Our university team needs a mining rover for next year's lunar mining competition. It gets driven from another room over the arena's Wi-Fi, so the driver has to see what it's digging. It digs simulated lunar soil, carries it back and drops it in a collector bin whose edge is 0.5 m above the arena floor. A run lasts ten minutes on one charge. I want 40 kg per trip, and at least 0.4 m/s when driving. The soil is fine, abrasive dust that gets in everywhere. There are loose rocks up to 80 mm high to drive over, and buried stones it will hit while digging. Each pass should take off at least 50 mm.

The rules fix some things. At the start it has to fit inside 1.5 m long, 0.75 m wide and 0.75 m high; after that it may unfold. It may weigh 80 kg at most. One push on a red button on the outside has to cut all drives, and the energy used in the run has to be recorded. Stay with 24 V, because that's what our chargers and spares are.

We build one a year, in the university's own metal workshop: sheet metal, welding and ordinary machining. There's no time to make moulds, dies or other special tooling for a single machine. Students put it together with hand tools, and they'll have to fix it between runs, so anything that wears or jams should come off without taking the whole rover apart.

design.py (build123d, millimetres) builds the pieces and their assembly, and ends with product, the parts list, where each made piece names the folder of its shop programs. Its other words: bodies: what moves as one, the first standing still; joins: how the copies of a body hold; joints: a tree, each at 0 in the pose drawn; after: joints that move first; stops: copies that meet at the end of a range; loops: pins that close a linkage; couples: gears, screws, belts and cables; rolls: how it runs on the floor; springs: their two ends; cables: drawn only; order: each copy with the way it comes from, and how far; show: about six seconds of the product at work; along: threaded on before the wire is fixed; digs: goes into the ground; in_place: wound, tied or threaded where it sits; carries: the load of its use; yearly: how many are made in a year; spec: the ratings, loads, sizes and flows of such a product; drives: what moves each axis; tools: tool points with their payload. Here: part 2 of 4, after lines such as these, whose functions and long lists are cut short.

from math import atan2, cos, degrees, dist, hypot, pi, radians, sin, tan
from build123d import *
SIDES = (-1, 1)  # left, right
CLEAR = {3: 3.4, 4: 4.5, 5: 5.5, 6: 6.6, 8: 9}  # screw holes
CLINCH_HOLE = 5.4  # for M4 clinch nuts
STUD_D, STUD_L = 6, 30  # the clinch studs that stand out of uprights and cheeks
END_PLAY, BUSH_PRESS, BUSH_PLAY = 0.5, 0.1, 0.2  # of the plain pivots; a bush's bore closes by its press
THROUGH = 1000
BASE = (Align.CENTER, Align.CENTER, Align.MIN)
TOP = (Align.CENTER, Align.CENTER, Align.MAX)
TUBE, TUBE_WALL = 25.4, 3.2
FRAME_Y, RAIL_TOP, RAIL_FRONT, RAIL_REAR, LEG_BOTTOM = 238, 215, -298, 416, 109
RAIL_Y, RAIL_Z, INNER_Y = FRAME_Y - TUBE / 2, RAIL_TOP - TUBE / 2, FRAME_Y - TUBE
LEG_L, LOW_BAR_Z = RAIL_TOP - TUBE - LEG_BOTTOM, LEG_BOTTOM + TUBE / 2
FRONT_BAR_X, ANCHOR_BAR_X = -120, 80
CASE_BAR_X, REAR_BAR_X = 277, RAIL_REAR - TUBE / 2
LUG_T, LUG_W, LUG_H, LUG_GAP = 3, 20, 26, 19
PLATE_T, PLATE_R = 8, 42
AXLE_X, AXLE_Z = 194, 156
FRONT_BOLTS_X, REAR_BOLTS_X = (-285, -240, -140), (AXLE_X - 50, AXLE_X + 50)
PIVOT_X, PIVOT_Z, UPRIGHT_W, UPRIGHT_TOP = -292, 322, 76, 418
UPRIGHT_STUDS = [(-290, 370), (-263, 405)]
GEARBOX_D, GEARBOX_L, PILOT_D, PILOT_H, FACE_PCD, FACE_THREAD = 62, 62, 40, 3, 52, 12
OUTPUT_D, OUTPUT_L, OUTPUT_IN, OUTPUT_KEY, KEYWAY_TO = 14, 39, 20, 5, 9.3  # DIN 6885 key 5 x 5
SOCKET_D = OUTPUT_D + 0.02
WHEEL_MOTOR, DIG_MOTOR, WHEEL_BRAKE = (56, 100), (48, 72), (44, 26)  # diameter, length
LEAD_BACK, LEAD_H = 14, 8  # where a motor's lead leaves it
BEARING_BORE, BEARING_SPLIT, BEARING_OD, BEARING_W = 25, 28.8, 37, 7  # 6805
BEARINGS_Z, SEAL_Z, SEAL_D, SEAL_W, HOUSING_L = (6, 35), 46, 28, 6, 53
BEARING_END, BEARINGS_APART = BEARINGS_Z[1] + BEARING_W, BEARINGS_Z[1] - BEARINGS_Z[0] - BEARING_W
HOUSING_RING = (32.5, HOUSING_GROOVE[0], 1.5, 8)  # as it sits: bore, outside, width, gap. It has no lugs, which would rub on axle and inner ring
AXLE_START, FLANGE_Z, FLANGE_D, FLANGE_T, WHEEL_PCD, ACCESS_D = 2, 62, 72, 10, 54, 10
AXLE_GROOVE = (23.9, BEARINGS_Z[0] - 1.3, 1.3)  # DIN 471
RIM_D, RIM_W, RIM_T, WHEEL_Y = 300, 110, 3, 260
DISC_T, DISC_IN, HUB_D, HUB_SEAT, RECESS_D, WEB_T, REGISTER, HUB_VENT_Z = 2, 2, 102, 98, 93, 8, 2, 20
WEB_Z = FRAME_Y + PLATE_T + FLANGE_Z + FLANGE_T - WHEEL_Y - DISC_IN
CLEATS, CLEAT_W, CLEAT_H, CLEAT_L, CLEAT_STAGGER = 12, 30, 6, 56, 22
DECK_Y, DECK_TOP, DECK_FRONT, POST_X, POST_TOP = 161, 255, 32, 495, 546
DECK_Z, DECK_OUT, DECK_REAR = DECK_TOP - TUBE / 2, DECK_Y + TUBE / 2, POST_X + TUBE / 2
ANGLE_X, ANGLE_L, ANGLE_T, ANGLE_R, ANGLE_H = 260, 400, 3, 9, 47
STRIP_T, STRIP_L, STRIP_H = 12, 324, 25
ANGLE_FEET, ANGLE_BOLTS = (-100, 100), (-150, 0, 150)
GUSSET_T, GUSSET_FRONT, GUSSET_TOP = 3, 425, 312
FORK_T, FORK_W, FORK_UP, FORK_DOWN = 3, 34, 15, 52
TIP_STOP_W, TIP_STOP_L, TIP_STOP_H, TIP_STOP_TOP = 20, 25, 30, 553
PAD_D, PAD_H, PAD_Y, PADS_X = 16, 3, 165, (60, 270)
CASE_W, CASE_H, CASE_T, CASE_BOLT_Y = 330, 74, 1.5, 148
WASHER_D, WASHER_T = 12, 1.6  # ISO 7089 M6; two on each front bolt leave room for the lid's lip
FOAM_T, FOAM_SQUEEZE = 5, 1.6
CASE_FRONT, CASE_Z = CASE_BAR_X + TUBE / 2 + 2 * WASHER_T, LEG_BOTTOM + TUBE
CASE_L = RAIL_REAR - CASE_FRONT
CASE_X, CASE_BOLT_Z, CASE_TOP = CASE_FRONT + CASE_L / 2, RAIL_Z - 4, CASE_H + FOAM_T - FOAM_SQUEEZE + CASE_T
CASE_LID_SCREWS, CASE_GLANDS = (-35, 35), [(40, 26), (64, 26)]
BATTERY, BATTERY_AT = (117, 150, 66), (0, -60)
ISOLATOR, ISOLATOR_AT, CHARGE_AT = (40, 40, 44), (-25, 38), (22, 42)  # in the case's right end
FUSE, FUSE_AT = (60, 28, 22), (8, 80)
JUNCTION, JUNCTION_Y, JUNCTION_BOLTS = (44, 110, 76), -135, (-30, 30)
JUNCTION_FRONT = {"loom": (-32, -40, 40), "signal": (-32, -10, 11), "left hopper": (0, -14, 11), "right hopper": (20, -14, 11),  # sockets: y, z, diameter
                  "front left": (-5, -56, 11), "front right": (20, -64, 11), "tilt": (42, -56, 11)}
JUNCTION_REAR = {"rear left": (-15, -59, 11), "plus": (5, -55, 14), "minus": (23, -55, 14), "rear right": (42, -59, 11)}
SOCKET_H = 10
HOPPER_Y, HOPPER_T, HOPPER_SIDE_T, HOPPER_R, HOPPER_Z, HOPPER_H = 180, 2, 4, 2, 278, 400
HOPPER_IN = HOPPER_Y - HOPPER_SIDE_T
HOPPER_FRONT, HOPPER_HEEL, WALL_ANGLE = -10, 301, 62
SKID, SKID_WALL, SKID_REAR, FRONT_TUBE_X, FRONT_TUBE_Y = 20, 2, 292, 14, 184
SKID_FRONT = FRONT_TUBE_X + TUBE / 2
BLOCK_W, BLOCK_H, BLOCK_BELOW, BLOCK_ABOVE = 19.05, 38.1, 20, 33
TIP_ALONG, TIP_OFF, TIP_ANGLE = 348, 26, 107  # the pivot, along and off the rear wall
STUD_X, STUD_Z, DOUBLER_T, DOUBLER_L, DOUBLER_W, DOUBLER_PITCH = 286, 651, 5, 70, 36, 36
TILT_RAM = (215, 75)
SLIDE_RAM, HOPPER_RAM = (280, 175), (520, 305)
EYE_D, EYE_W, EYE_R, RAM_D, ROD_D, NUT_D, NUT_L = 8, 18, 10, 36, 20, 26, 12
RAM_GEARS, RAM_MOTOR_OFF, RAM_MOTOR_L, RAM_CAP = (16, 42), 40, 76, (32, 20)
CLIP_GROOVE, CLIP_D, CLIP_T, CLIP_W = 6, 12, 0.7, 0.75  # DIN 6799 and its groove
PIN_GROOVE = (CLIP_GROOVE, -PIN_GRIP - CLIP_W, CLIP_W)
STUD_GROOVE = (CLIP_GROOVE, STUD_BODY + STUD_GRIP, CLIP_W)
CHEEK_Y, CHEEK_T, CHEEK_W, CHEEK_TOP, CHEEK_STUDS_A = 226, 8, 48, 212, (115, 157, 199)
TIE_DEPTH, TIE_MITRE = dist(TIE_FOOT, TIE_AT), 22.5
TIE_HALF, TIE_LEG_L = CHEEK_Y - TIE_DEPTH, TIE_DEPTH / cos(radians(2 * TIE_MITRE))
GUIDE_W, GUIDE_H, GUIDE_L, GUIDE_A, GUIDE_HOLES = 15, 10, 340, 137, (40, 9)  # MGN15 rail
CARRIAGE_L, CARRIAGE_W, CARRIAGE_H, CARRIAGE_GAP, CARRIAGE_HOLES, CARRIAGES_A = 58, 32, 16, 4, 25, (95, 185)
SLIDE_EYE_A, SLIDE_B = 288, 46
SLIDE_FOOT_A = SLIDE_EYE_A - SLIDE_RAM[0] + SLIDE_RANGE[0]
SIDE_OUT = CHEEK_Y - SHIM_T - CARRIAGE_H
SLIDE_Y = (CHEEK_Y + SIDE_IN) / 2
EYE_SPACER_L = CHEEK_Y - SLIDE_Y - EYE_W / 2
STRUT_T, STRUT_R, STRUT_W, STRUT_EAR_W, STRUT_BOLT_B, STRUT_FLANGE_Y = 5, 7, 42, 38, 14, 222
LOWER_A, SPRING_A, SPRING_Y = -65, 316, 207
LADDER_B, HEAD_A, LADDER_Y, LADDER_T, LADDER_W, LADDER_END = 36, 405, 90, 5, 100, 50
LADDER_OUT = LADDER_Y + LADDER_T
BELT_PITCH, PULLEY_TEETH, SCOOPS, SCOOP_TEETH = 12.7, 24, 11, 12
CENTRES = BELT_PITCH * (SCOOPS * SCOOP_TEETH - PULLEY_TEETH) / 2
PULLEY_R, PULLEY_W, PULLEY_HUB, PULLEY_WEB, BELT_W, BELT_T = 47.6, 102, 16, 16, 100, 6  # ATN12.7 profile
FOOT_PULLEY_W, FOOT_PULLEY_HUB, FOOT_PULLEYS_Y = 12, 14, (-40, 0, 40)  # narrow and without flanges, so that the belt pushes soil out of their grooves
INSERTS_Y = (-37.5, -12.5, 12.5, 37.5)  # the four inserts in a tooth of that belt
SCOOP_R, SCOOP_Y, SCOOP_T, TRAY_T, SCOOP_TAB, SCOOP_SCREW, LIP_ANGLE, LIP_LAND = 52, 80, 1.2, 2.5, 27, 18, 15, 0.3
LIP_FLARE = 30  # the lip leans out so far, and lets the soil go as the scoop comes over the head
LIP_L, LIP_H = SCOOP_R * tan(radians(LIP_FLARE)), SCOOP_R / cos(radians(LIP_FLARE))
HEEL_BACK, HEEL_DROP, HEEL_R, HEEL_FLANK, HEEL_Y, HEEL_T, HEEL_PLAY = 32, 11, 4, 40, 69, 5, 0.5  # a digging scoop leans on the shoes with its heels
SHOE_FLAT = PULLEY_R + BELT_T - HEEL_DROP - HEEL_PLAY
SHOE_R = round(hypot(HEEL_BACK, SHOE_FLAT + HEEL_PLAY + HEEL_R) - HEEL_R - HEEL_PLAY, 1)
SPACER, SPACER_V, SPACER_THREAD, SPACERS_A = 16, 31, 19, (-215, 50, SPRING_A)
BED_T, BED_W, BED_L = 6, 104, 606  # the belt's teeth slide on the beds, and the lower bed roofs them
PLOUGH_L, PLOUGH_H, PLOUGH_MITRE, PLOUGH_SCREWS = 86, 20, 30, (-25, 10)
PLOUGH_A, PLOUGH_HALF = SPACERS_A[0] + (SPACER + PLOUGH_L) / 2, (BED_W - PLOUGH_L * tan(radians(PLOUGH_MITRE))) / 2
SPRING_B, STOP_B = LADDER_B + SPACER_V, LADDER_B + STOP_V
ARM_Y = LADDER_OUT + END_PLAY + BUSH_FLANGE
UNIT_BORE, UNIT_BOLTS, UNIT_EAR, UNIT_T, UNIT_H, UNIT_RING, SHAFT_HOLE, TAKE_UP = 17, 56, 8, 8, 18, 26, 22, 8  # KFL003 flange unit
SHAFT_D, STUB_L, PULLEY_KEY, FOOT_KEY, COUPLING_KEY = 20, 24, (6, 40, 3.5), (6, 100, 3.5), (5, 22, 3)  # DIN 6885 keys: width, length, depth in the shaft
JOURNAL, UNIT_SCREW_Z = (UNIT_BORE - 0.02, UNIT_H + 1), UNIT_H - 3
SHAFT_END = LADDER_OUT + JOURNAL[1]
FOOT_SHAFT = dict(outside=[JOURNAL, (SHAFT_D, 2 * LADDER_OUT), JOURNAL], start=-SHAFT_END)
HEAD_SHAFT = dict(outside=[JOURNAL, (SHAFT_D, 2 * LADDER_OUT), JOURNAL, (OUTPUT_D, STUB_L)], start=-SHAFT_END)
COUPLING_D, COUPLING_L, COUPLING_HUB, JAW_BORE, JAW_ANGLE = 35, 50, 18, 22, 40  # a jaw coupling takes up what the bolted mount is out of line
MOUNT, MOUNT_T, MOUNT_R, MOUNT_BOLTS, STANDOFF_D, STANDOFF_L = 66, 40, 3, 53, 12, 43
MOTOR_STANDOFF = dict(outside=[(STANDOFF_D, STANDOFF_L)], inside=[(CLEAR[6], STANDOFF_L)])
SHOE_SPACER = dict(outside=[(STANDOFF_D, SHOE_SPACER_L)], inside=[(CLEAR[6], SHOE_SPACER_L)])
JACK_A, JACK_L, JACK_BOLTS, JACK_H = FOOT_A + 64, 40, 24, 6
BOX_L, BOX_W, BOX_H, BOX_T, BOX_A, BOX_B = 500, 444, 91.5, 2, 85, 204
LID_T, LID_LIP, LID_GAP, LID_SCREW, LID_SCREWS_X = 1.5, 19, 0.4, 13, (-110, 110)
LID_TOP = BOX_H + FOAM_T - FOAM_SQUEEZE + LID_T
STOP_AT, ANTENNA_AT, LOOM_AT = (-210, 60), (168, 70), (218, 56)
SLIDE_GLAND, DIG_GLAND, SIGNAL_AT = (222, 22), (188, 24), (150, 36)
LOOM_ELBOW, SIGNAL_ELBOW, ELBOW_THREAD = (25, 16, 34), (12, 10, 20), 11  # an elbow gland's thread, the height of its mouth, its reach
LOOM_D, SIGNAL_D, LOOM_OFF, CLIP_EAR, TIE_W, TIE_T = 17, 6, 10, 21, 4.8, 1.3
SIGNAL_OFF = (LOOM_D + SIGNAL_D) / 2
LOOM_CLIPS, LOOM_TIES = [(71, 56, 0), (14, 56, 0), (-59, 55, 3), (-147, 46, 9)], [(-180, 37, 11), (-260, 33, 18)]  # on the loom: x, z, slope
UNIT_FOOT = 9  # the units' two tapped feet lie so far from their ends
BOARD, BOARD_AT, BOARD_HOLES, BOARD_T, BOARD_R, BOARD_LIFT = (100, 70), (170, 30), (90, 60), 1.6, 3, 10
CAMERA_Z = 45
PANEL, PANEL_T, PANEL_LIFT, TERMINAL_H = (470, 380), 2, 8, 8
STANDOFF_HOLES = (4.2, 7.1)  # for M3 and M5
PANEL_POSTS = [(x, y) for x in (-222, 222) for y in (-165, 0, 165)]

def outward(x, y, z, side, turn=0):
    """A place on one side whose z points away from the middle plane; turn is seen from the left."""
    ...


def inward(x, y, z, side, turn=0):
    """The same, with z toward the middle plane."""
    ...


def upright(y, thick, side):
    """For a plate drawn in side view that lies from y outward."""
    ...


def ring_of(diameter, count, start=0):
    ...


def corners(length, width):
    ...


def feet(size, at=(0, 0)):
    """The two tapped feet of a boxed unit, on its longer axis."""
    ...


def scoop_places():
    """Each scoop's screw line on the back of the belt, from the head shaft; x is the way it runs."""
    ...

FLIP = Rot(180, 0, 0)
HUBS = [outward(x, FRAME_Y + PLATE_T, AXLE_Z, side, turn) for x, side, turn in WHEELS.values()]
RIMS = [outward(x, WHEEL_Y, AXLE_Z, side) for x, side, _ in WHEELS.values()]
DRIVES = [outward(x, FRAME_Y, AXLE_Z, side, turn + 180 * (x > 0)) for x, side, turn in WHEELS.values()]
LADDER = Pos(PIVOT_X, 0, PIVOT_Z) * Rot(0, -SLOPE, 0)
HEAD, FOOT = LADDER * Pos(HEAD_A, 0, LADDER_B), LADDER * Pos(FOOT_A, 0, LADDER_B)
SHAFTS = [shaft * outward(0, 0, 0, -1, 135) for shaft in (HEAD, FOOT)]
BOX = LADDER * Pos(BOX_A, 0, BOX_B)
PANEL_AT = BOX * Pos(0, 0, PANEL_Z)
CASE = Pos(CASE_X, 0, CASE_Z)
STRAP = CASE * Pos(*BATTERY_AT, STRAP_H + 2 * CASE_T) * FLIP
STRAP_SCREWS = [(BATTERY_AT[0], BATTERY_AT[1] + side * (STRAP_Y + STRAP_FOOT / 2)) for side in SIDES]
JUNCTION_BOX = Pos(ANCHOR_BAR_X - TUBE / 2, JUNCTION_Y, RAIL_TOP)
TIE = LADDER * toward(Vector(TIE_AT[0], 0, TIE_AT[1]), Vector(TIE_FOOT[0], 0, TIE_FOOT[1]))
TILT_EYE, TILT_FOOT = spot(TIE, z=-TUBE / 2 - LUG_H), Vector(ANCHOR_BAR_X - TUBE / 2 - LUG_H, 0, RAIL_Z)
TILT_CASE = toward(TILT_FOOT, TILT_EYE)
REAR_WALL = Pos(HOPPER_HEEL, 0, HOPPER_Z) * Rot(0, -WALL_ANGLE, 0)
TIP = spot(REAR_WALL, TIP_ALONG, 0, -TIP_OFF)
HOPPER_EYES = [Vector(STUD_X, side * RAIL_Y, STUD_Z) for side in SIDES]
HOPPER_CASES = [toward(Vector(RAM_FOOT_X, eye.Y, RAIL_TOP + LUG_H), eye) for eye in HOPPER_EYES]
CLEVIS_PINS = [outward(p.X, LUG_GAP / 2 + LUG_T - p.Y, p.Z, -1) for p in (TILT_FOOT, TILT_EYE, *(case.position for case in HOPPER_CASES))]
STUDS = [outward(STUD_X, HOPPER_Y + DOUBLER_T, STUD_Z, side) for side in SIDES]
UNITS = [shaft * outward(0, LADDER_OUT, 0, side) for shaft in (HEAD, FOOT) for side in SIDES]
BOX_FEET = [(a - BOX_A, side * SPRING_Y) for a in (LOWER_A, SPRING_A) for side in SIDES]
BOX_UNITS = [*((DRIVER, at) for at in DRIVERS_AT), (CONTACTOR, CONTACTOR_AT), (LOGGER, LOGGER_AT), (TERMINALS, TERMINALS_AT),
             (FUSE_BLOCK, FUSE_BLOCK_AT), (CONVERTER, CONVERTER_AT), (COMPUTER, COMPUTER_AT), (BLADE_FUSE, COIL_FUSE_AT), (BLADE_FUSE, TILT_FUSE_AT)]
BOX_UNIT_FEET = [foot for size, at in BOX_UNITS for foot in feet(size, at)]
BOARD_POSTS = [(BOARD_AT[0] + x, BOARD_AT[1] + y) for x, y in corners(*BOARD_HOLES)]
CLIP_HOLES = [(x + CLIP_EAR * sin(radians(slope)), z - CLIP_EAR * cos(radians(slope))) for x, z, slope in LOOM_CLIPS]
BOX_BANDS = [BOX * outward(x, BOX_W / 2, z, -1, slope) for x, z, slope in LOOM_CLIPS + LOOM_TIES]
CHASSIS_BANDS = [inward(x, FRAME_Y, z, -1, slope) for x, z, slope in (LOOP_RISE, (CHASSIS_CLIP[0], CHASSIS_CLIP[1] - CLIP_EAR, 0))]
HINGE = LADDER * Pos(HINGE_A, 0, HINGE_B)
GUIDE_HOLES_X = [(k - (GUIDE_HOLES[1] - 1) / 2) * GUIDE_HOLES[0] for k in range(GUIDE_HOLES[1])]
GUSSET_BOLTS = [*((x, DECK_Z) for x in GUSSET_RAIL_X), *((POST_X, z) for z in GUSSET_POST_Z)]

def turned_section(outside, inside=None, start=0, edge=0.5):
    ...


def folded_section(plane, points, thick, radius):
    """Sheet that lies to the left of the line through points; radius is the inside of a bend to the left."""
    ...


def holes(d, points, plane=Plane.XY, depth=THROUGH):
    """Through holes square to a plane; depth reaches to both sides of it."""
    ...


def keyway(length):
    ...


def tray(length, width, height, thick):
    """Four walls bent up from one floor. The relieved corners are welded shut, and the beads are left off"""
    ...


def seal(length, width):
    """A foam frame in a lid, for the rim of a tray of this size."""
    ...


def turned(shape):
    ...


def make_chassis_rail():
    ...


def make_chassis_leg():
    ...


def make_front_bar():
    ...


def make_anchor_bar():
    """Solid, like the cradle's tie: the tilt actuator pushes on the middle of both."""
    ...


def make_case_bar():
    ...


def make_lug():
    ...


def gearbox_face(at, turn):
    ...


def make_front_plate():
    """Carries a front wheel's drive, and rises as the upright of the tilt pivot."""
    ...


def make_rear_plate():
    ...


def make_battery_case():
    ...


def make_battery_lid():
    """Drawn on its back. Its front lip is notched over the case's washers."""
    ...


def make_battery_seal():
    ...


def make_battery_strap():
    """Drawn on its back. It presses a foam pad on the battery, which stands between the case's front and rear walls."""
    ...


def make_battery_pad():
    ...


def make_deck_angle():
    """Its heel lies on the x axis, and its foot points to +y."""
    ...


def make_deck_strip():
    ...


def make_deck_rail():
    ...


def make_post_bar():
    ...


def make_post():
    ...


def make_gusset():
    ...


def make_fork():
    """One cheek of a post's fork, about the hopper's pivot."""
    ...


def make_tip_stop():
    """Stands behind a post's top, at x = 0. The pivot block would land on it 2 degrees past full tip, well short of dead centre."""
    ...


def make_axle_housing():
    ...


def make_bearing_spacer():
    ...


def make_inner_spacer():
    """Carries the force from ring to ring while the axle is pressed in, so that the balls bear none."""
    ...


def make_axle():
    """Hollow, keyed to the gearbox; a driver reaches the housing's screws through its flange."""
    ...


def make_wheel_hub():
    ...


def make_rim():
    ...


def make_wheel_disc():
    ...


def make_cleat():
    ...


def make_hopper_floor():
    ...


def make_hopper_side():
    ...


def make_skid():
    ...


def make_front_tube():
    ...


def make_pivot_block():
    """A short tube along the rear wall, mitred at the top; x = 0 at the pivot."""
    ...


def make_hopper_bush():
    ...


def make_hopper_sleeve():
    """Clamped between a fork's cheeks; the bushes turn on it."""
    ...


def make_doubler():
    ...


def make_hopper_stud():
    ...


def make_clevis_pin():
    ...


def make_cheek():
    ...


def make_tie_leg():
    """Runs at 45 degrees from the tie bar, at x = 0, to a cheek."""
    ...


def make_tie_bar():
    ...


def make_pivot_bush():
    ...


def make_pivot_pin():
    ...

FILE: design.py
def make_plough():
    """Points to +y, up the lower bed, and parts what slides down it to both sides of the foot pulleys."""
    with BuildPart() as plough:
        Box(BED_W, PLOUGH_L, PLOUGH_H)
        for side in SIDES:
            split(bisect_by=Plane((side * PLOUGH_HALF, 0, 0), z_dir=(side, tan(radians(PLOUGH_MITRE)), 0)), keep=Keep.BOTTOM)
        holes(5, [(0, y) for y in PLOUGH_SCREWS])
    return plough.part


def make_heel_shoe():
    """Stands still beside the foot pulleys and moves with their take-up; the heels leave it over its flat."""
    with BuildPart() as shoe:
        with BuildSketch():
            Circle(SHOE_R)
            with Locations((0, SHOE_FLAT + SHOE_R)):
                Rectangle(2 * SHOE_R, 2 * SHOE_R, mode=Mode.SUBTRACT)
        extrude(amount=HEEL_T)
        Hole(SHAFT_D / 2 + 6)
        holes(CLEAR[6], ring_of(UNIT_BOLTS, 2))
    return shoe.part


def make_shoe_spacer():
    return turned(SHOE_SPACER)


def key_seat(key, z, d):
    width, length, depth = key
    with BuildSketch(Plane.YZ.offset(d / 2 - depth)) as seat:
        with Locations((0, z)):
            SlotOverall(length, width, rotation=90)
    extrude(seat.sketch, depth, mode=Mode.SUBTRACT)


def make_head_shaft():
    with BuildPart() as shaft:
        revolve(turned_section(**HEAD_SHAFT), Axis.Z)
        key_seat(PULLEY_KEY, 0, SHAFT_D)
        key_seat(COUPLING_KEY, SHAFT_END + STUB_L / 2, OUTPUT_D)
    return shaft.part


def make_foot_shaft():
    with BuildPart() as shaft:
        revolve(turned_section(**FOOT_SHAFT), Axis.Z)
        key_seat(FOOT_KEY, 0, SHAFT_D)
    return shaft.part


def make_motor_block():
    """The gearbox stands on its top face."""
    with BuildPart() as block:
        with BuildSketch():
            RectangleRounded(MOUNT, MOUNT, MOUNT_R)
        extrude(amount=MOUNT_T)
        gearbox_face((0, 0), 45)
        holes(CLEAR[6], corners(MOUNT_BOLTS, MOUNT_BOLTS))
    return block.part


def make_motor_standoff():
    return turned(MOTOR_STANDOFF)


def make_jack_block():
    with BuildPart() as block:
        Box(SPACER, JACK_L, SPACER, align=BASE)
        holes(5, [(0, k * JACK_BOLTS / 2) for k in SIDES])
        holes(6, [(0, JACK_H)], Plane.YZ)
    return block.part


def make_scoop_tray():
    """The scoop's floor with both its ends; the mouth lies at x = 0 and opens to +x."""
    with BuildPart() as scoop:
        extrude(folded_section(Plane.YZ, [(-SCOOP_Y, LIP_H), (-SCOOP_Y, 0), (SCOOP_Y, 0), (SCOOP_Y, LIP_H)], TRAY_T, TRAY_T), 0.25 - SCOOP_R)
        with BuildSketch(Plane.XZ):
            Circle(SCOOP_R)
            with Locations(Rot(0, 0, LIP_FLARE)):
                Rectangle(SCOOP_R, SCOOP_R, align=(Align.MIN, Align.MIN))
        extrude(amount=SCOOP_Y, both=True, mode=Mode.INTERSECT)
        with BuildSketch():
            Polygon((0, 10 - SCOOP_Y), (SCOOP_TAB, -BELT_W / 2), (SCOOP_TAB, BELT_W / 2), (0, SCOOP_Y - 10), align=None)
        extrude(amount=TRAY_T)
        holes(CLEAR[4], [(SCOOP_SCREW, y) for y in INSERTS_Y])
    return scoop.part


def make_scoop_shell():
    """Rolled from the belt up, and then straight to the bevelled lip; drawn with that lip along +x."""
    land, run = SCOOP_R + LIP_LAND, 2 * SCOOP_T / tan(radians(LIP_ANGLE))
    with BuildPart() as shell:
        with BuildSketch(Plane.XZ):
            with BuildLine():
                CenterArc((0, 0), SCOOP_R, 180 - LIP_FLARE, LIP_FLARE - 90)
                Line((0, SCOOP_R), (LIP_L, SCOOP_R))
                offset(amount=SCOOP_T, side=Side.LEFT)
            make_face()
            Polygon((LIP_L, land), (LIP_L, land + 2 * SCOOP_T), (LIP_L - run, land + 2 * SCOOP_T), align=None, mode=Mode.SUBTRACT)
        extrude(amount=SCOOP_Y, both=True)
    return shell.part


def make_scoop_heel():
    """Hangs under a tray's floor, at y = 0, beside the belt."""
    tip = HEEL_DROP - HEEL_R + HEEL_R / sin(radians(HEEL_FLANK))
    half = tip * tan(radians(HEEL_FLANK))
    with BuildPart() as heel:
        with BuildSketch() as outline:
            Polygon((-half, 0), (0, -tip), (half, 0), align=None)
            fillet(outline.vertices().sort_by(Axis.Y)[0], HEEL_R)
        extrude(amount=HEEL_T)
    return heel.part


# Electronics box

def make_box():
    left, right = Plane.XZ.offset(BOX_W / 2), Plane.XZ.offset(-BOX_W / 2)
    with BuildPart() as box:
        tray(BOX_L, BOX_W, BOX_H, BOX_T)
        holes(CLEAR[6], BOX_FEET)
        holes(CLEAR[5], PANEL_POSTS)
        holes(CLINCH_HOLE, [(x, LID_TOP - LID_SCREW) for x in LID_SCREWS_X], Plane.XZ)
        for d, points in ((22.3, [STOP_AT]), (6.3, [ANTENNA_AT]), (25.3, [LOOM_AT]), (16.3, [DIG_GLAND]), (12.3, [SLIDE_GLAND, SIGNAL_AT]), (CLINCH_HOLE, CLIP_HOLES)):
            holes(d, points, left, 5)
        holes(12.3, [SLIDE_GLAND], right, 5)
        holes(16.3, [(0, CAMERA_Z)], Plane.YZ.offset(-BOX_L / 2), 5)
    return box.part


def make_box_lid():
    with BuildPart() as lid:
        tray(BOX_L + 2 * (LID_GAP + LID_T), BOX_W + 2 * (LID_GAP + LID_T), LID_LIP, LID_T)
        holes(CLEAR[4], [(x, LID_SCREW) for x in LID_SCREWS_X], Plane.XZ)
    return lid.part


def make_lid_seal():
    with BuildPart() as frame:
        seal(BOX_L, BOX_W)
    return frame.part


def make_panel():
    """Carries the electronics, a little above the box's floor."""
    with BuildPart() as panel:
        with BuildSketch():
            RectangleRounded(*PANEL, 6)
        extrude(amount=PANEL_T)
        holes(CLEAR[4], BOX_UNIT_FEET)
        holes(STANDOFF_HOLES[0], BOARD_POSTS)
        holes(STANDOFF_HOLES[1], PANEL_POSTS)
    return panel.part


def make_controller_board():
    with BuildPart() as board:
        with BuildSketch():
            RectangleRounded(*BOARD, BOARD_R)
        extrude(amount=BOARD_T)
        holes(3.2, corners(*BOARD_HOLES))
    return board.part


# Bought units, modelled by their outsides

def make_gearbox():
    with BuildPart() as gearbox:
        Cylinder(GEARBOX_D / 2, GEARBOX_L, align=TOP)
        chamfer(gearbox.edges().filter_by(GeomType.CIRCLE), 1)
        Cylinder(PILOT_D / 2 - 0.01, PILOT_H, align=BASE)
        holes(OUTPUT_D + 0.1, [(0, 0)], depth=OUTPUT_IN)
        holes(OUTPUT_D + 6.1, [(0, 0, 3 - OUTPUT_IN)], depth=3.05)
        holes(5, ring_of(FACE_PCD, 4, 45), depth=FACE_THREAD)
    return gearbox.part


def motor(d, length, back=(22, 3)):
    """From the gearbox's face; its lead leaves along +x. On its back stands a boss or a brake."""
    with BuildPart() as can:
        with Locations((0, 0, -GEARBOX_L)):
            Cylinder(d / 2, length, align=TOP)
        fillet(can.edges().sort_by(Axis.Z)[0], 4)
        with Locations((0, 0, -GEARBOX_L - length)):
            Cylinder(back[0] / 2, back[1], align=TOP)
        with Locations(Pos(0, 0, LEAD_BACK - GEARBOX_L - length) * Rot(0, 90, 0)):
            Cylinder(5, d / 2 + LEAD_H, align=BASE)
    return can.part


def make_motor_shaft():
    with BuildPart() as output:
        with Locations((0, 0, -OUTPUT_IN)):
            Cylinder(OUTPUT_D / 2, OUTPUT_L + OUTPUT_IN, align=BASE)
            Cylinder(OUTPUT_D / 2 + 3, 6, align=BASE)
        chamfer(output.edges().sort_by(Axis.Z)[-1], 0.5)
        with BuildSketch(Plane.YZ):
            with Locations((0, OUTPUT_L - 15)):
                SlotOverall(25, OUTPUT_KEY - 0.02, rotation=90)
        extrude(amount=KEYWAY_TO - 0.3)
    return output.part


def ram_case(closed, stroke):
    """A linear actuator along x from its foot's eye, with the motor on the +z side."""
    end = closed - RAM_CAP[0]
    with BuildPart() as case:
        with BuildSketch(Plane.XZ):
            Circle(EYE_R)
            Rectangle(RAM_GEARS[0], 2 * EYE_R, align=(Align.MIN, Align.CENTER))
            Circle(EYE_D / 2 + 0.03, mode=Mode.SUBTRACT)
        extrude(amount=EYE_W / 2, both=True)
        with BuildSketch(Plane.YZ.offset(RAM_GEARS[0])):
            with Locations((0, RAM_MOTOR_OFF / 2)):
                SlotCenterToCenter(RAM_MOTOR_OFF, RAM_D + 1, rotation=90)
        extrude(amount=RAM_GEARS[1] - RAM_GEARS[0])
        with BuildSketch(Plane.YZ.offset(RAM_GEARS[1])):
            Circle(RAM_D / 2)
        extrude(amount=end - RAM_GEARS[1])
        with BuildSketch(Plane.YZ.offset(RAM_GEARS[1])):
            with Locations((0, RAM_MOTOR_OFF)):
                Circle(RAM_D / 2 - 1)
        extrude(amount=RAM_MOTOR_L)
        with BuildSketch(Plane.YZ.offset(end)):
            Circle(NUT_D / 2 + 0.05)
        extrude(amount=-stroke - NUT_L, mode=Mode.SUBTRACT)
        with Locations((sum(RAM_GEARS) / 2, 0, RAM_MOTOR_OFF)):
            Cylinder(4.5, RAM_D / 2 + LEAD_H, align=BASE)
    return case.part


def ram_cap():
    with BuildPart() as cap:
        with BuildSketch(Plane.YZ):
            Circle(RAM_D / 2 + 0.5)
            Circle(ROD_D / 2 + 0.05, mode=Mode.SUBTRACT)
        extrude(amount=RAM_CAP[0] - RAM_CAP[1])
        fillet(cap.edges().filter_by(GeomType.CIRCLE).group_by(Axis.X)[-1].sort_by(SortBy.RADIUS)[-1], 3)
    return cap.part


def ram_rod(stroke):
    """From its eye back to the nut that runs on the screw."""
    with BuildPart() as rod:
        with BuildSketch(Plane.XZ):
            Circle(EYE_R)
            Rectangle(RAM_GEARS[0], ROD_D - 2, align=(Align.MAX, Align.CENTER))
            Circle(EYE_D / 2 + 0.03, mode=Mode.SUBTRACT)
        extrude(amount=EYE_W / 2, both=True)
        with BuildSketch(Plane.YZ.offset(-RAM_GEARS[0])):
            Circle(ROD_D / 2)
        extrude(amount=RAM_GEARS[0] - RAM_CAP[0] - stroke)
        with BuildSketch(Plane.YZ.offset(-RAM_CAP[0] - stroke)):
            Circle(NUT_D / 2)
        extrude(amount=-NUT_L)
    return rod.part


def guide_section(play=0):
    with BuildSketch(Plane.YZ) as section:
        Rectangle(GUIDE_W + 2 * play, GUIDE_H + play, align=(Align.CENTER, Align.MIN))
        with Locations(*((side * GUIDE_W / 2, 7) for side in SIDES)):
            Circle(1.5 - play, mode=Mode.SUBTRACT)
    return section.sketch


def make_guide_rail():
    with BuildPart() as rail:
        extrude(guide_section(), GUIDE_L / 2, both=True)
        with Locations(*((x, 0, GUIDE_H) for x in GUIDE_HOLES_X)):
            CounterBoreHole(3.5 / 2, 3, 4.5)
    return rail.part


def make_carriage():
    with BuildPart() as carriage:
        with Locations((0, 0, CARRIAGE_GAP)):
            Box(CARRIAGE_L, CARRIAGE_W, CARRIAGE_H - CARRIAGE_GAP, align=BASE)
        extrude(guide_section(0.03), CARRIAGE_L, both=True, mode=Mode.SUBTRACT)
        holes(3, corners(CARRIAGE_HOLES, CARRIAGE_HOLES), Plane.XY.offset(CARRIAGE_H), 5)
    return carriage.part


def make_flange_housing():
    with BuildPart() as housing:
        with BuildSketch() as flange:
            Polygon((UNIT_BOLTS / 2 + UNIT_EAR, -6), (UNIT_BOLTS / 2 + UNIT_EAR, 6), (0, 26), (-UNIT_BOLTS / 2 - UNIT_EAR, 6), (-UNIT_BOLTS / 2 - UNIT_EAR, -6), (0, -26), align=None)
            fillet(flange.vertices().filter_by_position(Axis.X, -1, 1), 22)
        extrude(amount=UNIT_T)
        Cylinder(21, 12, align=BASE)
        Hole(UNIT_RING / 2 + 0.03)
        holes(CLEAR[6], ring_of(UNIT_BOLTS, 2))
    return housing.part


def make_flange_ring():
    with BuildPart() as inner:
        Cylinder(UNIT_RING / 2, UNIT_H, align=BASE)
        Hole(UNIT_BORE / 2)
        holes(4, [(0, UNIT_SCREW_Z)], Plane.XZ.offset(UNIT_RING / 2), UNIT_RING / 2)
    return inner.part


def pulley_section():
    with BuildSketch() as section:
        Circle(PULLEY_R)
        with PolarLocations(PULLEY_R, PULLEY_TEETH):
            Trapezoid(7.4, 5, 66, rotation=90, mode=Mode.SUBTRACT)
    return section.sketch


def pulley_bore(screw_z):
    Hole(SHAFT_D / 2)
    Box(12.8, PULLEY_KEY[0], THROUGH, align=(Align.MIN, Align.CENTER, Align.CENTER), mode=Mode.SUBTRACT)
    holes(6, [(0, screw_z)], Plane.XZ.offset(15), 15)


def make_pulley():
    """Flanged and recessed on both sides, with a hub on the +z side."""
    with BuildPart() as pulley:
        extrude(pulley_section(), PULLEY_W / 2, both=True)
        with Locations(*((0, 0, k * (PULLEY_W / 2 + 0.75)) for k in SIDES)):
            Cylinder(PULLEY_R + 3.4, 1.5)
        with Locations(Pos(0, 0, PULLEY_WEB / 2), FLIP * Pos(0, 0, PULLEY_WEB / 2)):
            Cylinder(PULLEY_R - 9, PULLEY_W, align=BASE, mode=Mode.SUBTRACT)
        Cylinder(20, PULLEY_W / 2 + PULLEY_HUB, align=BASE)
        Cylinder(20, PULLEY_KEY[1] / 2 + 5, align=TOP)
        pulley_bore((PULLEY_W + PULLEY_HUB) / 2)
    return pulley.part

def make_foot_pulley():
    """With an open web, and a hub on the +z side."""
    with BuildPart() as pulley:
        extrude(pulley_section(), FOOT_PULLEY_W / 2, both=True)
        holes(18, ring_of(61, 6))
        Cylinder(20, FOOT_PULLEY_W / 2 + FOOT_PULLEY_HUB, align=BASE)
        pulley_bore((FOOT_PULLEY_W + FOOT_PULLEY_HUB) / 2)
    return pulley.part


def jaw_section(turns):
    """Three of a coupling's jaws for each turn."""
    with BuildSketch() as section:
        for turn in turns:
            with PolarLocations(0, 3, turn):
                Polygon((0, 0), *((COUPLING_D, k * COUPLING_D * tan(radians(JAW_ANGLE / 2))) for k in SIDES), align=None)
        Circle(JAW_BORE / 2, mode=Mode.SUBTRACT)
        Circle(COUPLING_D / 2, mode=Mode.INTERSECT)
    return section.sketch


def make_coupling():
    """One of its two hubs."""
    with BuildPart() as hub:
        Cylinder(COUPLING_D / 2, COUPLING_HUB, align=BASE)
        extrude(jaw_section([30]), COUPLING_L - COUPLING_HUB - 1, dir=(0, 0, 1))
        Hole(SOCKET_D / 2)
        keyway(COUPLING_HUB)
        holes(5, [(0, COUPLING_HUB / 2)], Plane.XZ.offset(OUTPUT_D), OUTPUT_D)
    return hub.part


def make_coupling_spider():
    with BuildPart() as spider:
        Cylinder(COUPLING_D / 2, COUPLING_L - 2 * COUPLING_HUB)
        extrude(jaw_section([30, -30]), COUPLING_L, both=True, mode=Mode.SUBTRACT)
        Hole(KEYWAY_TO + 0.3)
    return spider.part


def make_belt():
    """From the head shaft. Its teeth lie inside the pulleys' rims and are left off"""
    with BuildPart() as belt:
        with BuildSketch(Plane.XZ):
            with Locations((-CENTRES / 2, 0)):
                SlotCenterToCenter(CENTRES, 2 * (PULLEY_R + BELT_T))
                SlotCenterToCenter(CENTRES, 2 * PULLEY_R, mode=Mode.SUBTRACT)
        extrude(amount=BELT_W / 2, both=True)
        with Locations(*(place * Pos(0, y, 0) for place in scoop_places() for y in INSERTS_Y)):
            Cylinder(2, 2 * BELT_T + 1, mode=Mode.SUBTRACT)
    return belt.part


def key(size):
    width, length, _ = size
    with BuildPart() as bar:
        with BuildSketch(Plane.YZ):
            SlotOverall(length, width, rotation=90)
        extrude(amount=width)
    return bar.part


def make_battery():
    with BuildPart() as battery:
        Box(*BATTERY, align=BASE)
        fillet(battery.edges().filter_by(Axis.Z), 3)
    return battery.part


def boxed_unit(size, fins=0):
    """A cased electric unit on two tapped feet, with a row of terminals along each end."""
    length, width, height = size
    with BuildPart() as unit:
        Box(length, width, height, align=BASE)
        fillet(unit.edges().filter_by(Axis.Z), 3)
        with Locations(Pos(0, 0, height) * Rot(0, 0, 90 * (width > length))):
            if fins:
                with GridLocations(0, min(length, width) / (fins + 1), 1, fins):
                    Box(max(length, width) - 36, 4, 8, align=TOP, mode=Mode.SUBTRACT)
            with GridLocations(max(length, width) - 2 * UNIT_FOOT, 0, 2, 1):
                Box(12, min(length, width) - 6, TERMINAL_H, align=BASE)
        holes(4, feet(size), depth=8)
    return unit.part


def make_junction_box():
    """From the top of its back, which lies on the anchor bar."""
    depth, width, height = JUNCTION
    with BuildPart() as box:
        Box(depth, width, height, align=(Align.MAX, Align.CENTER, Align.MAX))
        fillet(box.edges().filter_by(Axis.X), 4)
        for x, sockets in ((-depth, JUNCTION_FRONT), (0, JUNCTION_REAR)):
            for y, z, d in sockets.values():
                with Locations(Pos(x, y, z) * Rot(0, 90, 0)):
                    Cylinder(d / 2, 2 * SOCKET_H)
        holes(6, [(y, -TUBE / 2) for y in JUNCTION_BOLTS], Plane.YZ, 12)
    return box.part


def make_stop_button():
    """Mushroom head, collar and shank for a 22 mm panel hole (IEC 60947-5-1)."""
    with BuildPart() as button:
        with BuildSketch(Plane.XZ):
            with BuildLine():
                Polyline((0, 46), (0, -14), (11, -14), (11, 0), (15, 0), (15, 14), (12, 14), (12, 24), (27, 28), (27, 35))
                RadiusArc((27, 35), (0, 46), -40)
            make_face()
        revolve(axis=Axis.Z)
    return button.part


def switch_body(size):
    """Screws on a 22 mm shank, behind the panel."""
    with BuildPart() as contact:
        Box(*size, align=BASE)
        holes(22, [(0, 0)], depth=14)
    return contact.part


def make_isolator_knob():
    with BuildPart() as knob:
        Cylinder(11, 14, align=TOP)
        Cylinder(17, 8, align=BASE)
        Box(32, 10, 26, align=BASE)
        fillet(knob.edges().group_by(Axis.Z)[-1], 3)
    return knob.part


def make_charge_socket():
    """With its dust cap on."""
    with BuildPart() as socket:
        Cylinder(8, 16, align=TOP)
        Cylinder(11, 3, align=BASE)
        Cylinder(9.5, 15, align=BASE)
        fillet(socket.edges().sort_by(Axis.Z)[-1], 2)
    return socket.part


def make_antenna():
    """An SMA bulkhead with an elbow, and a stub that points along +y."""
    with BuildPart() as antenna:
        Cylinder(3, 8, align=TOP)
        with BuildSketch():
            RegularPolygon(5.5, 6)
        extrude(amount=3)
        Cylinder(4, 15, align=BASE)
        with Locations(Pos(0, 0, 10) * Rot(-90, 0, 0)):
            Cylinder(3.5, 26, align=BASE)
        with Locations(Pos(0, 32, 10)):
            Torus(6.5, 2.5)
    return antenna.part


def elbow_gland(d, height, reach):
    """With its mouth toward -x."""
    with BuildPart() as gland:
        Cylinder(d / 2, ELBOW_THREAD, align=TOP)
        Cylinder(d / 2 + 3, height + d / 2 + 3, align=BASE)
        fillet(gland.edges().sort_by(Axis.Z)[-1], d / 5)
        with Locations(Pos(0, 0, height) * Rot(0, -90, 0)):
            Cylinder(d / 2 + 0.5, reach, align=BASE)
    return gland.part


def gland(d, flats, height, bore):
    neck, dome = 0.4 * flats, 0.56 * flats
    with BuildPart() as body:
        with BuildSketch(Plane.XZ):
            Polygon((0, -8), (d / 2, -8), (d / 2, 0), (neck, 0), (neck, 5.5), (dome, 5.5), (dome, height - 6), (neck, height), (0, height), align=None)
        revolve(axis=Axis.Z)
        with BuildSketch():
            RegularPolygon(flats / 2, 6, major_radius=False)
        extrude(amount=3.5)
        holes(bore, [(0, 0)])
    return body.part


def band_section(grow):
    """Round the loom, which runs along x, and the signal cable on its -y side."""
    with BuildSketch(Plane.YZ) as section:
        for y, d in ((0, LOOM_D), (-SIGNAL_OFF, SIGNAL_D)):
            with Locations((y, LOOM_OFF)):
                Circle(d / 2 + 0.05 + grow)
    return section.sketch


def loom_band(ear):
    """A cable tie; with an ear it is screwed to the wall at z = 0."""
    with BuildPart() as band:
        extrude(band_section(TIE_T), TIE_W / 2, both=True)
        with Locations((0, -SIGNAL_OFF, 0 if ear else LOOM_OFF)):
            Box(TIE_W + 2, 5, 8 + LOOM_OFF * ear, align=BASE)
        if ear:
            with BuildSketch():
                with Locations((0, -CLIP_EAR / 2 - 3)):
                    SlotCenterToCenter(CLIP_EAR - 6, 9, rotation=90)
            extrude(amount=2)
            holes(CLEAR[4], [(0, -CLIP_EAR)])
        extrude(band_section(0), TIE_W, both=True, mode=Mode.SUBTRACT)
    return band.part


def make_camera():
    with BuildPart() as camera:
        Cylinder(8, 16, align=TOP)
        Cylinder(12, 14, align=BASE)
        with Locations((0, 0, 14)):
            Cone(4, 8, 3, align=TOP, mode=Mode.SUBTRACT)
    return camera.part


# Standard parts

def ring(bore, outside, width):
    with BuildPart() as band:
        Cylinder(outside / 2, width, align=BASE)
        Hole(bore / 2)
    return band.part


def open_ring(bore, outside, width, gap):
    with BuildPart() as clip:
        Cylinder(outside / 2, width, align=BASE)
        Hole(bore / 2)
        Box(gap, outside, THROUGH, align=(Align.CENTER, Align.MIN, Align.CENTER), mode=Mode.SUBTRACT)
    return clip.part


def make_axle_circlip():
    """DIN 471, with its two lugs."""
    groove, lug = AXLE_GROOVE[0], 4.4
    with BuildPart() as clip:
        with BuildSketch():
            Circle(BEARING_SPLIT / 2)
            with PolarLocations((groove + lug) / 2, 2, 76, 28, endpoint=True):
                Circle(lug / 2 - 0.01)
                Circle(1, mode=Mode.SUBTRACT)
            Circle(groove / 2, mode=Mode.SUBTRACT)
            Rectangle(2, groove, align=(Align.CENTER, Align.MIN), mode=Mode.SUBTRACT)
        extrude(amount=1.2)
    return clip.part


def make_outer_ring():
    """Of a sealed bearing; the seals lie a little under its faces."""
    with BuildPart() as outer:
        Cylinder(BEARING_OD / 2, BEARING_W, align=BASE)
        Hole(BEARING_SPLIT / 2 + 0.05)
        holes(33.6, [(0, 0, 0), (0, 0, BEARING_W)], depth=0.3)
    return outer.part


def make_stud():
    with BuildPart() as stud:
        Cylinder(STUD_D / 2, STUD_L, align=BASE)
        chamfer(stud.edges().sort_by(Axis.Z)[-1], 0.6)
    return stud.part


def screw(standard, d, length):
    cap, button, flats = {3: 5.5, 4: 7, 5: 8.5, 6: 10, 8: 13}, {3: 5.7, 4: 7.6, 5: 9.5, 6: 10.5, 8: 14}, {6: (10, 4), 8: (13, 5.3)}
    top = {"ISO4762": d, "ISO7380": 0.55 * d}.get(standard, 0)
    with BuildPart() as bolt:
        Cylinder(d / 2, length, align=TOP)
        if standard == "ISO4762":
            Cylinder(cap[d] / 2, top, align=BASE)
        elif standard == "ISO7380":
            Cone(button[d] / 2, 0.45 * d, top, align=BASE)
        elif standard == "ISO10642":
            Cone(d / 2, 1.12 * d, 0.62 * d, align=TOP)
        if standard == "ISO4017":
            with BuildSketch():
                RegularPolygon(flats[d][0] / 2, 6, major_radius=False)
            extrude(amount=flats[d][1])
        else:
            with BuildSketch(Plane.XY.offset(top)):
                RegularPolygon(0.3 * d, 6, major_radius=False)
            extrude(amount=-0.4 * d, mode=Mode.SUBTRACT)
    return bolt.part


def nut(d, flats, height):
    with BuildPart() as hexagon:
        with BuildSketch():
            RegularPolygon(flats / 2, 6, major_radius=False)
            Circle(d / 2, mode=Mode.SUBTRACT)
        extrude(amount=height)
    return hexagon.part


def make_clinch_nut():
    with BuildPart() as clinch:
        Cylinder(7.9 / 2, 2, align=BASE)
        Cylinder(CLINCH_HOLE / 2, 0.9, align=TOP)
        Hole(2)
    return clinch.part


def make_pad():
    with BuildPart() as pad:
        Cone(PAD_D / 2 - 1.3, PAD_D / 2, PAD_H, align=TOP)
    return pad.part


# Screws in tapped holes, clinch nuts and plain nuts are set with medium thread-locker; the other nuts have nylon inserts.
# Bolts through a tube are drawn to 4 N m (M6) and 6 N m (M8), which its walls bear.
# The carriage screws have button heads, which pass between cheek and upright as the cradle tilts
SCREWS = {
    "Plate bolt": ("ISO4762", 8, 45), "Housing screw": ("ISO4762", 5, 70), "Wheel screw": ("ISO4762", 8, 16),
    "Angle bolt": ("ISO7380", 6, 40), "Deck bolt": ("ISO7380", 6, 50), "Gusset bolt": ("ISO4762", 6, 40), "Case bolt": ("ISO7380", 6, 40),
    "Junction screw": ("ISO4762", 6, 35), "Strap screw": ("ISO7380", 4, 8), "Fuse screw": ("ISO7380", 4, 8), "Lid screw": ("ISO7380", 4, 8),
    "Hopper bolt": ("ISO4017", 8, 50), "Stud screw": ("ISO7380", 8, 20), "Doubler screw": ("ISO7380", 6, 20),
    "Pivot screw": ("ISO7380", 8, 25), "Carriage screw": ("ISO7380", 3, 12), "Guide screw": ("ISO4762", 3, 10),
    "Eye bolt": ("ISO4762", 8, 45), "Strut bolt": ("ISO7380", 6, 40), "Stop screw": ("ISO10642", 6, 16),
    "Spacer screw": ("ISO4762", 8, 20), "Outrigger screw": ("ISO4762", 8, 140), "Bed screw": ("ISO10642", 5, 16), "Plough screw": ("ISO10642", 5, 25),
    "Unit bolt": ("ISO4762", 6, 25), "Shoe bolt": ("ISO4762", 6, 45), "Mount screw": ("ISO4762", 6, 100), "Gearbox screw": ("ISO4762", 5, 50),
    "Jack block screw": ("ISO4762", 5, 16), "Jack screw": ("ISO4017", 6, 50), "Ring set screw": ("ISO4026", 4, 5), "Pulley set screw": ("ISO4026", 6, 10),
    "Coupling set screw": ("ISO4026", 5, 10), "Scoop screw": ("ISO7380", 4, 8), "Box screw": ("ISO7380", 6, 16),
    "Unit screw": ("ISO7380", 4, 8), "Board screw": ("ISO7380", 3, 6), "Clip screw": ("ISO7380", 4, 8), "Panel screw": ("ISO4762", 5, 10),
}

if __name__ == "__main__":
    bolt = {name: screw(*size) for name, size in SCREWS.items()}
    m6_nut, m8_nut, clinch = nut(6, 10, 7), nut(8, 13, 9.2), make_clinch_nut()
    along_y, along_z, along_x = Rot(0, 0, 90), Rot(0, -90, 0), Rot(0, 90, 0)
    hopper, plate_y = Pos(HOPPER_HEEL, 0, HOPPER_Z), FRAME_Y + PLATE_T
    lugs = [Pos(TILT_FOOT) * Rot(0, -90, 0), Pos(TILT_EYE) * Rot(*TIE.orientation) * Rot(0, 180, 0), *(Pos(case.position) for case in HOPPER_CASES)]
    plate_bolts = [(x, side) for side in SIDES for x in FRONT_BOLTS_X + REAR_BOLTS_X]
    clinch_studs = [*(outward(x, FRAME_Y, z, side) for side in SIDES for x, z in UPRIGHT_STUDS),
                    *(LADDER * outward(a, CHEEK_Y, 0, side) for side in SIDES for a in CHEEK_STUDS_A)]
    angle_feet = [(ANGLE_X + x, side * RAIL_Y) for side in SIDES for x in ANGLE_FEET]
    deck_bolts = [(ANGLE_X + x, side) for side in SIDES for x in ANGLE_BOLTS]
    case_bolts = [*(Pos(CASE_FRONT, side * CASE_BOLT_Y, CASE_BOLT_Z) * along_x for side in SIDES), *(Pos(REAR_BAR_X + CASE_BOLT_Z - RAIL_Z, side * CASE_BOLT_Y, CASE_Z) for side in SIDES)]
    case_grips = [TUBE + 2 * WASHER_T] * 2 + [TUBE] * 2
    case_glands = [CASE * Pos(-CASE_L / 2, *at) * along_z for at in CASE_GLANDS]
    isolator, charge = (CASE * outward(x, CASE_W / 2, z, 1) for x, z in (ISOLATOR_AT, CHARGE_AT))
    in_case_wall = Pos(0, 0, -CASE_T) * FLIP
    lid_screws = [*(CASE * outward(x, CASE_W / 2, CASE_TOP - LID_SCREW, side) for side in SIDES for x in CASE_LID_SCREWS),
                  *(BOX * outward(x, BOX_W / 2, LID_TOP - LID_SCREW, side) for side in SIDES for x in LID_SCREWS_X)]
    strut_bolts = [LADDER * outward(a, SIDE_OUT, k * STRUT_BOLT_B, side) for side in SIDES for a in (LOWER_A, SPRING_A) for k in SIDES]
    guides = [LADDER * outward(0, SIDE_OUT, 0, side) for side in SIDES]
    stop_bushes = [LADDER * outward(LOWER_A, LADDER_OUT + END_PLAY, STOP_B, side) for side in SIDES]
    springs = [LADDER * Pos(SPRING_A, side * SPRING_Y, SPRING_B) for side in SIDES]
    jacks = [LADDER * outward(JACK_A, LADDER_OUT, LADDER_B, side) for side in SIDES]
    motor_block = HEAD * outward(0, LADDER_OUT + STANDOFF_L, 0, -1)
    eye_bolts = [*(LADDER * outward(SLIDE_FOOT_A, CHEEK_Y + CHEEK_T, SLIDE_B, side) for side in SIDES), *(LADDER * outward(SLIDE_EYE_A, SLIDE_Y + EYE_W / 2, SLIDE_B, side) for side in SIDES)]
    eye_grips = [CHEEK_T + EYE_SPACER_L + EYE_W] * 2 + [STRUT_T + EYE_SPACER_L + EYE_W] * 2
    unit_bolts = [unit * Pos(x, y) for unit in UNITS for x, y in ring_of(UNIT_BOLTS, 2)]
    foot_pulleys = [SHAFTS[1] * Pos(0, 0, z) for z in FOOT_PULLEYS_Y]
    pulley_screws = [SHAFTS[0] * Pos(0, 0, (PULLEY_W + PULLEY_HUB) / 2), *(pulley * Pos(0, 0, (FOOT_PULLEY_W + FOOT_PULLEY_HUB) / 2) for pulley in foot_pulleys)]
    glands = [BOX * outward(SLIDE_GLAND[0], BOX_W / 2, SLIDE_GLAND[1], side) for side in SIDES]
    stop, antenna, elbow, signal, dig_gland = (BOX * outward(x, BOX_W / 2, z, -1) for x, z in (STOP_AT, ANTENNA_AT, LOOM_AT, SIGNAL_AT, DIG_GLAND))
    loom_clips, loom_ties = BOX_BANDS[:len(LOOM_CLIPS)] + CHASSIS_BANDS[-1:], BOX_BANDS[len(LOOM_CLIPS):]
    clip_screws = [clip * Pos(0, -CLIP_EAR, 0) for clip in loom_clips]
    clinch_seats = [*(place * Pos(0, 0, -CASE_T) for place in lid_screws[:4]), *(place * Pos(0, 0, -BOX_T) for place in lid_screws[4:] + clip_screws[:-1]),
                    *(CASE * Pos(x, y) for x, y in STRAP_SCREWS)]
    camera, behind = BOX * Pos(-BOX_L / 2, 0, CAMERA_Z) * along_z, Pos(0, 0, -BOX_T) * FLIP
    on_panel = [PANEL_AT * Pos(*at, PANEL_T) for _, at in BOX_UNITS]
    cap = ram_cap()

    def each(piece, places):
        return [place * piece for place in places]

    assembly = Compound(children=[
        *each(make_chassis_rail(), [Pos(0, side * RAIL_Y, RAIL_Z) for side in SIDES]),  # Chassis rail
        *each(make_chassis_leg(), [Pos(x, side * RAIL_Y, LEG_BOTTOM) * along_z for side in SIDES for x in (FRONT_BAR_X, REAR_BAR_X)]),  # Chassis leg
        Pos(FRONT_BAR_X, 0, LOW_BAR_Z) * along_y * make_front_bar(),  # Front bar-1
        Pos(ANCHOR_BAR_X, 0, RAIL_Z) * along_y * make_anchor_bar(),  # Anchor bar-1
        *each(make_case_bar(), [Pos(CASE_BAR_X, 0, RAIL_Z) * along_y, Pos(REAR_BAR_X, 0, LOW_BAR_Z) * along_x * along_y]),  # Case bar
        *each(make_lug(), [lug * upright(LUG_GAP / 2, LUG_T, side) for lug in lugs for side in SIDES]),  # Lug
        *each(make_front_plate(), [upright(FRAME_Y, PLATE_T, side) for side in SIDES]),  # Front plate
        *each(make_rear_plate(), [Pos(AXLE_X, 0, AXLE_Z) * upright(FRAME_Y, PLATE_T, side) for side in SIDES]),  # Rear plate
        *each(bolt["Plate bolt"], [outward(x, plate_y, RAIL_Z, side) for x, side in plate_bolts]),  # Plate bolt
        *each(m8_nut, [inward(x, INNER_Y, RAIL_Z, side) for x, side in plate_bolts]),  # Plate nut
        *each(make_stud(), clinch_studs),  # Clinch stud

        *each(make_gearbox(), DRIVES),  # Wheel gearbox
        *each(motor(*WHEEL_MOTOR, WHEEL_BRAKE), DRIVES),  # Wheel motor
        *each(make_motor_shaft(), [hub * Pos(0, 0, -PLATE_T) for hub in HUBS]),  # Wheel motor shaft
        *each(make_axle_housing(), HUBS),  # Axle housing
        *each(bolt["Housing screw"], [hub * Pos(x, y, HOUSING_L) for hub in HUBS for x, y in ring_of(FACE_PCD, 4, 45)]),  # Housing screw
        *each(make_outer_ring(), [hub * Pos(0, 0, z) for hub in HUBS for z in BEARINGS_Z]),  # Axle bearing outer ring
        *each(ring(BEARING_BORE, BEARING_SPLIT, BEARING_W), [hub * Pos(0, 0, z) for hub in HUBS for z in BEARINGS_Z]),  # Axle bearing inner ring
        *each(make_bearing_spacer(), [hub * Pos(0, 0, BEARINGS_Z[0] + BEARING_W) for hub in HUBS]),  # Bearing spacer
        *each(make_inner_spacer(), [hub * Pos(0, 0, BEARINGS_Z[0] + BEARING_W) for hub in HUBS]),  # Inner spacer
        *each(open_ring(*HOUSING_RING), [hub * Pos(0, 0, BEARING_END) for hub in HUBS]),  # Housing circlip
        *each(ring(SEAL_D - 0.2, BEARING_OD + 0.2, SEAL_W), [hub * Pos(0, 0, SEAL_Z) for hub in HUBS]),  # Axle seal
        *each(make_axle(), HUBS),  # Axle
        *each(make_axle_circlip(), [hub * Pos(0, 0, BEARINGS_Z[0] - 1.2) for hub in HUBS]),  # Axle circlip
        *each(make_wheel_hub(), [hub * Pos(0, 0, FLANGE_Z + FLANGE_T - WEB_Z) for hub in HUBS]),  # Wheel hub
        *each(make_wheel_disc(), [rim * Pos(0, 0, z) for rim in RIMS for z in (DISC_IN, RIM_W - DISC_IN - DISC_T)]),  # Wheel disc
        *each(make_rim(), RIMS),  # Rim
        *each(make_cleat(), [rim * Rot(0, 0, 360 * k / CLEATS) * Pos((RIM_D + CLEAT_H) / 2, 0, RIM_W / 2 + (-1) ** k * CLEAT_STAGGER) for rim in RIMS for k in range(CLEATS)]),  # Cleat
        *each(bolt["Wheel screw"], [hub * Pos(x, y, FLANGE_Z + FLANGE_T + WEB_T) for hub in HUBS for x, y in ring_of(WHEEL_PCD, 4)]),  # Wheel screw

        CASE * make_battery_case(),  # Battery case-1
        *each(bolt["Case bolt"], [place * Pos(0, 0, CASE_T) for place in case_bolts]),  # Case bolt
        *each(ring(6.4, WASHER_D, WASHER_T), [place * Pos(0, 0, -k * WASHER_T) for place in case_bolts[:2] for k in (1, 2)]),  # Case washer
        *each(m6_nut, [place * Pos(0, 0, -grip) * FLIP for place, grip in zip(case_bolts, case_grips)]),  # Case nut
        CASE * Pos(*BATTERY_AT, CASE_T) * make_battery(),  # Battery-1
        STRAP * make_battery_strap(),  # Battery strap-1
        STRAP * Pos(0, 0, CASE_T) * make_battery_pad(),  # Battery pad-1
        *each(bolt["Strap screw"], [CASE * Pos(x, y, 2 * CASE_T) for x, y in STRAP_SCREWS]),  # Strap screw
        CASE * Pos(*FUSE_AT, CASE_T) * boxed_unit(FUSE),  # Main fuse-1
        *each(bolt["Fuse screw"], [CASE * Pos(x, y) * FLIP for x, y in feet(FUSE, FUSE_AT)]),  # Fuse screw
        *each(gland(12, 15, 22, 6.5), case_glands),  # Battery gland
        *each(nut(12, 18, 6), [place * in_case_wall for place in case_glands]),  # Battery gland nut
        isolator * make_isolator_knob(),  # Isolator knob-1
        isolator * in_case_wall * switch_body(ISOLATOR),  # Isolator contact-1
        charge * make_charge_socket(),  # Charge socket-1
        charge * in_case_wall * nut(16, 24, 8),  # Charge socket nut-1
        CASE * Pos(0, 0, CASE_TOP) * FLIP * make_battery_lid(),  # Battery lid-1
        CASE * Pos(0, 0, CASE_TOP - CASE_T - FOAM_T) * make_battery_seal(),  # Battery seal-1
        JUNCTION_BOX * make_junction_box(),  # Junction box-1
        *each(bolt["Junction screw"], [JUNCTION_BOX * Pos(TUBE, y, -TUBE / 2) * along_x for y in JUNCTION_BOLTS]),  # Junction screw

        *each(make_deck_angle(), [Pos(ANGLE_X, side * (DECK_OUT + STRIP_T), RAIL_TOP) * Rot(0, 0, 90 - 90 * side) for side in SIDES]),  # Deck angle
        *each(bolt["Angle bolt"], [Pos(x, y, RAIL_TOP + ANGLE_T) for x, y in angle_feet]),  # Angle bolt
        *each(m6_nut, [Pos(x, y, RAIL_TOP - TUBE) * FLIP for x, y in angle_feet]),  # Angle nut
        *each(make_deck_strip(), [Pos(ANGLE_X, side * (DECK_OUT + STRIP_T / 2), DECK_Z) for side in SIDES]),  # Deck strip
        *each(make_deck_rail(), [Pos(0, side * DECK_Y, DECK_Z) for side in SIDES]),  # Deck rail
        *each(bolt["Deck bolt"], [outward(x, DECK_OUT + STRIP_T + ANGLE_T, DECK_Z, side) for x, side in deck_bolts]),  # Deck bolt
        *each(m6_nut, [inward(x, DECK_OUT - TUBE, DECK_Z, side) for x, side in deck_bolts]),  # Deck nut
        Pos(POST_X, 0, DECK_Z) * along_y * make_post_bar(),  # Post bar-1
        *each(make_post(), [Pos(POST_X, side * DECK_Y, DECK_TOP) * along_z for side in SIDES]),  # Post
        *each(make_gusset(), [upright(DECK_OUT, GUSSET_T, side) for side in SIDES]),  # Gusset
        *each(bolt["Gusset bolt"], [outward(x, DECK_OUT + GUSSET_T, z, side) for side in SIDES for x, z in GUSSET_BOLTS]),  # Gusset bolt
        *each(m6_nut, [inward(x, DECK_OUT - TUBE, z, side) for side in SIDES for x, z in GUSSET_BOLTS]),  # Gusset nut
        *each(make_fork(), [Pos(TIP.X, side * DECK_Y, TIP.Z) * upright(TUBE / 2, FORK_T, k) for side in SIDES for k in SIDES]),  # Fork
        *each(make_tip_stop(), [Pos(DECK_REAR, side * DECK_Y, TIP_STOP_TOP) for side in SIDES]),  # Tip stop
        *each(make_pad(), [Pos(x, side * PAD_Y, DECK_TOP) * FLIP for side in SIDES for x in PADS_X]),  # Rest pad

        hopper * make_hopper_floor(),  # Hopper floor-1
        *each(make_hopper_side(), [hopper * upright(HOPPER_IN, HOPPER_SIDE_T, side) for side in SIDES]),  # Hopper side
        Pos(FRONT_TUBE_X, 0, HOPPER_Z - TUBE / 2) * along_y * make_front_tube(),  # Front tube-1
        *each(make_skid(), [Pos(SKID_FRONT, side * (HOPPER_Y - SKID / 2), HOPPER_Z - SKID / 2) for side in SIDES]),  # Skid
        *each(make_pivot_block(), [REAR_WALL * Pos(TIP_ALONG, side * DECK_Y, -BLOCK_H / 2) for side in SIDES]),  # Pivot block
        *each(make_hopper_bush(), [Pos(0, side * DECK_Y, 0) * outward(TIP.X, BLOCK_W / 2, TIP.Z, k) for side in SIDES for k in SIDES]),  # Hopper bush
        *each(make_hopper_sleeve(), [outward(TIP.X, DECK_Y - TUBE / 2, TIP.Z, side) for side in SIDES]),  # Hopper sleeve
        *each(bolt["Hopper bolt"], [Pos(0, side * DECK_Y, 0) * outward(TIP.X, TUBE / 2 + FORK_T, TIP.Z, -1) for side in SIDES]),  # Hopper bolt
        *each(m8_nut, [Pos(0, side * DECK_Y, 0) * outward(TIP.X, TUBE / 2 + FORK_T, TIP.Z, 1) for side in SIDES]),  # Hopper nut
        *each(make_doubler(), [Pos(STUD_X, 0, STUD_Z) * upright(HOPPER_Y, DOUBLER_T, side) for side in SIDES]),  # Doubler
        *each(bolt["Doubler screw"], [inward(STUD_X - DOUBLER_PITCH, HOPPER_IN, STUD_Z, side) for side in SIDES]),  # Doubler screw
        *each(m6_nut, [stud * Pos(-DOUBLER_PITCH, 0, 0) for stud in STUDS]),  # Doubler nut
        *each(make_hopper_stud(), STUDS),  # Hopper stud
        *each(bolt["Stud screw"], [inward(STUD_X, HOPPER_IN, STUD_Z, side) for side in SIDES]),  # Stud screw
        *each(ram_case(*HOPPER_RAM), HOPPER_CASES),  # Hopper actuator
        *each(cap, [case * Pos(HOPPER_RAM[0] - RAM_CAP[0], 0, 0) for case in HOPPER_CASES]),  # Hopper actuator cap
        *each(ram_rod(HOPPER_RAM[1]), [case * Pos((eye - case.position).length, 0, 0) for case, eye in zip(HOPPER_CASES, HOPPER_EYES)]),  # Hopper actuator rod
        *each(make_clevis_pin(), CLEVIS_PINS),  # Clevis pin

        *each(open_ring(CLIP_GROOVE, CLIP_D, CLIP_T, 5.2), [*(pin * Pos(0, 0, PIN_GROOVE[1]) for pin in CLEVIS_PINS), *(stud * Pos(0, 0, STUD_GROOVE[1]) for stud in STUDS)]),  # Pin clip

        *each(make_cheek(), [LADDER * upright(CHEEK_Y, CHEEK_T, side) for side in SIDES]),  # Cheek
        TIE * Rot(0, 0, -90) * make_tie_bar(),  # Tie bar-1
        *each(make_tie_leg(), [TIE * Rot(90 + 90 * side, 0, 0) * Pos(0, -TIE_HALF, 0) * Rot(0, 0, -2 * TIE_MITRE) for side in SIDES]),  # Tie leg
        *each(make_pivot_bush(), [*(inward(PIVOT_X, FRAME_Y, PIVOT_Z, side) for side in SIDES), *(HINGE * inward(0, ARM_Y, 0, side) for side in SIDES), *stop_bushes]),  # Pivot bush
        *each(make_pivot_pin(), [pivot * outward(0, y, 0, side) for pivot, y in ((LADDER, CHEEK_Y + CHEEK_T), (HINGE, LADDER_OUT)) for side in SIDES]),  # Pivot pin
        *each(bolt["Pivot screw"], [pivot * inward(0, y, 0, side) for pivot, y in ((LADDER, CHEEK_Y), (HINGE, LADDER_Y)) for side in SIDES]),  # Pivot screw
        TILT_CASE * ram_case(*TILT_RAM),  # Tilt actuator-1
        TILT_CASE * Pos(TILT_RAM[0] - RAM_CAP[0], 0, 0) * cap,  # Tilt actuator cap-1
        TILT_CASE * Pos((TILT_EYE - TILT_FOOT).length, 0, 0) * ram_rod(TILT_RAM[1]),  # Tilt actuator rod-1
        *each(make_carriage(), [guide * Pos(a, 0, 0) for guide in guides for a in CARRIAGES_A]),  # Carriage
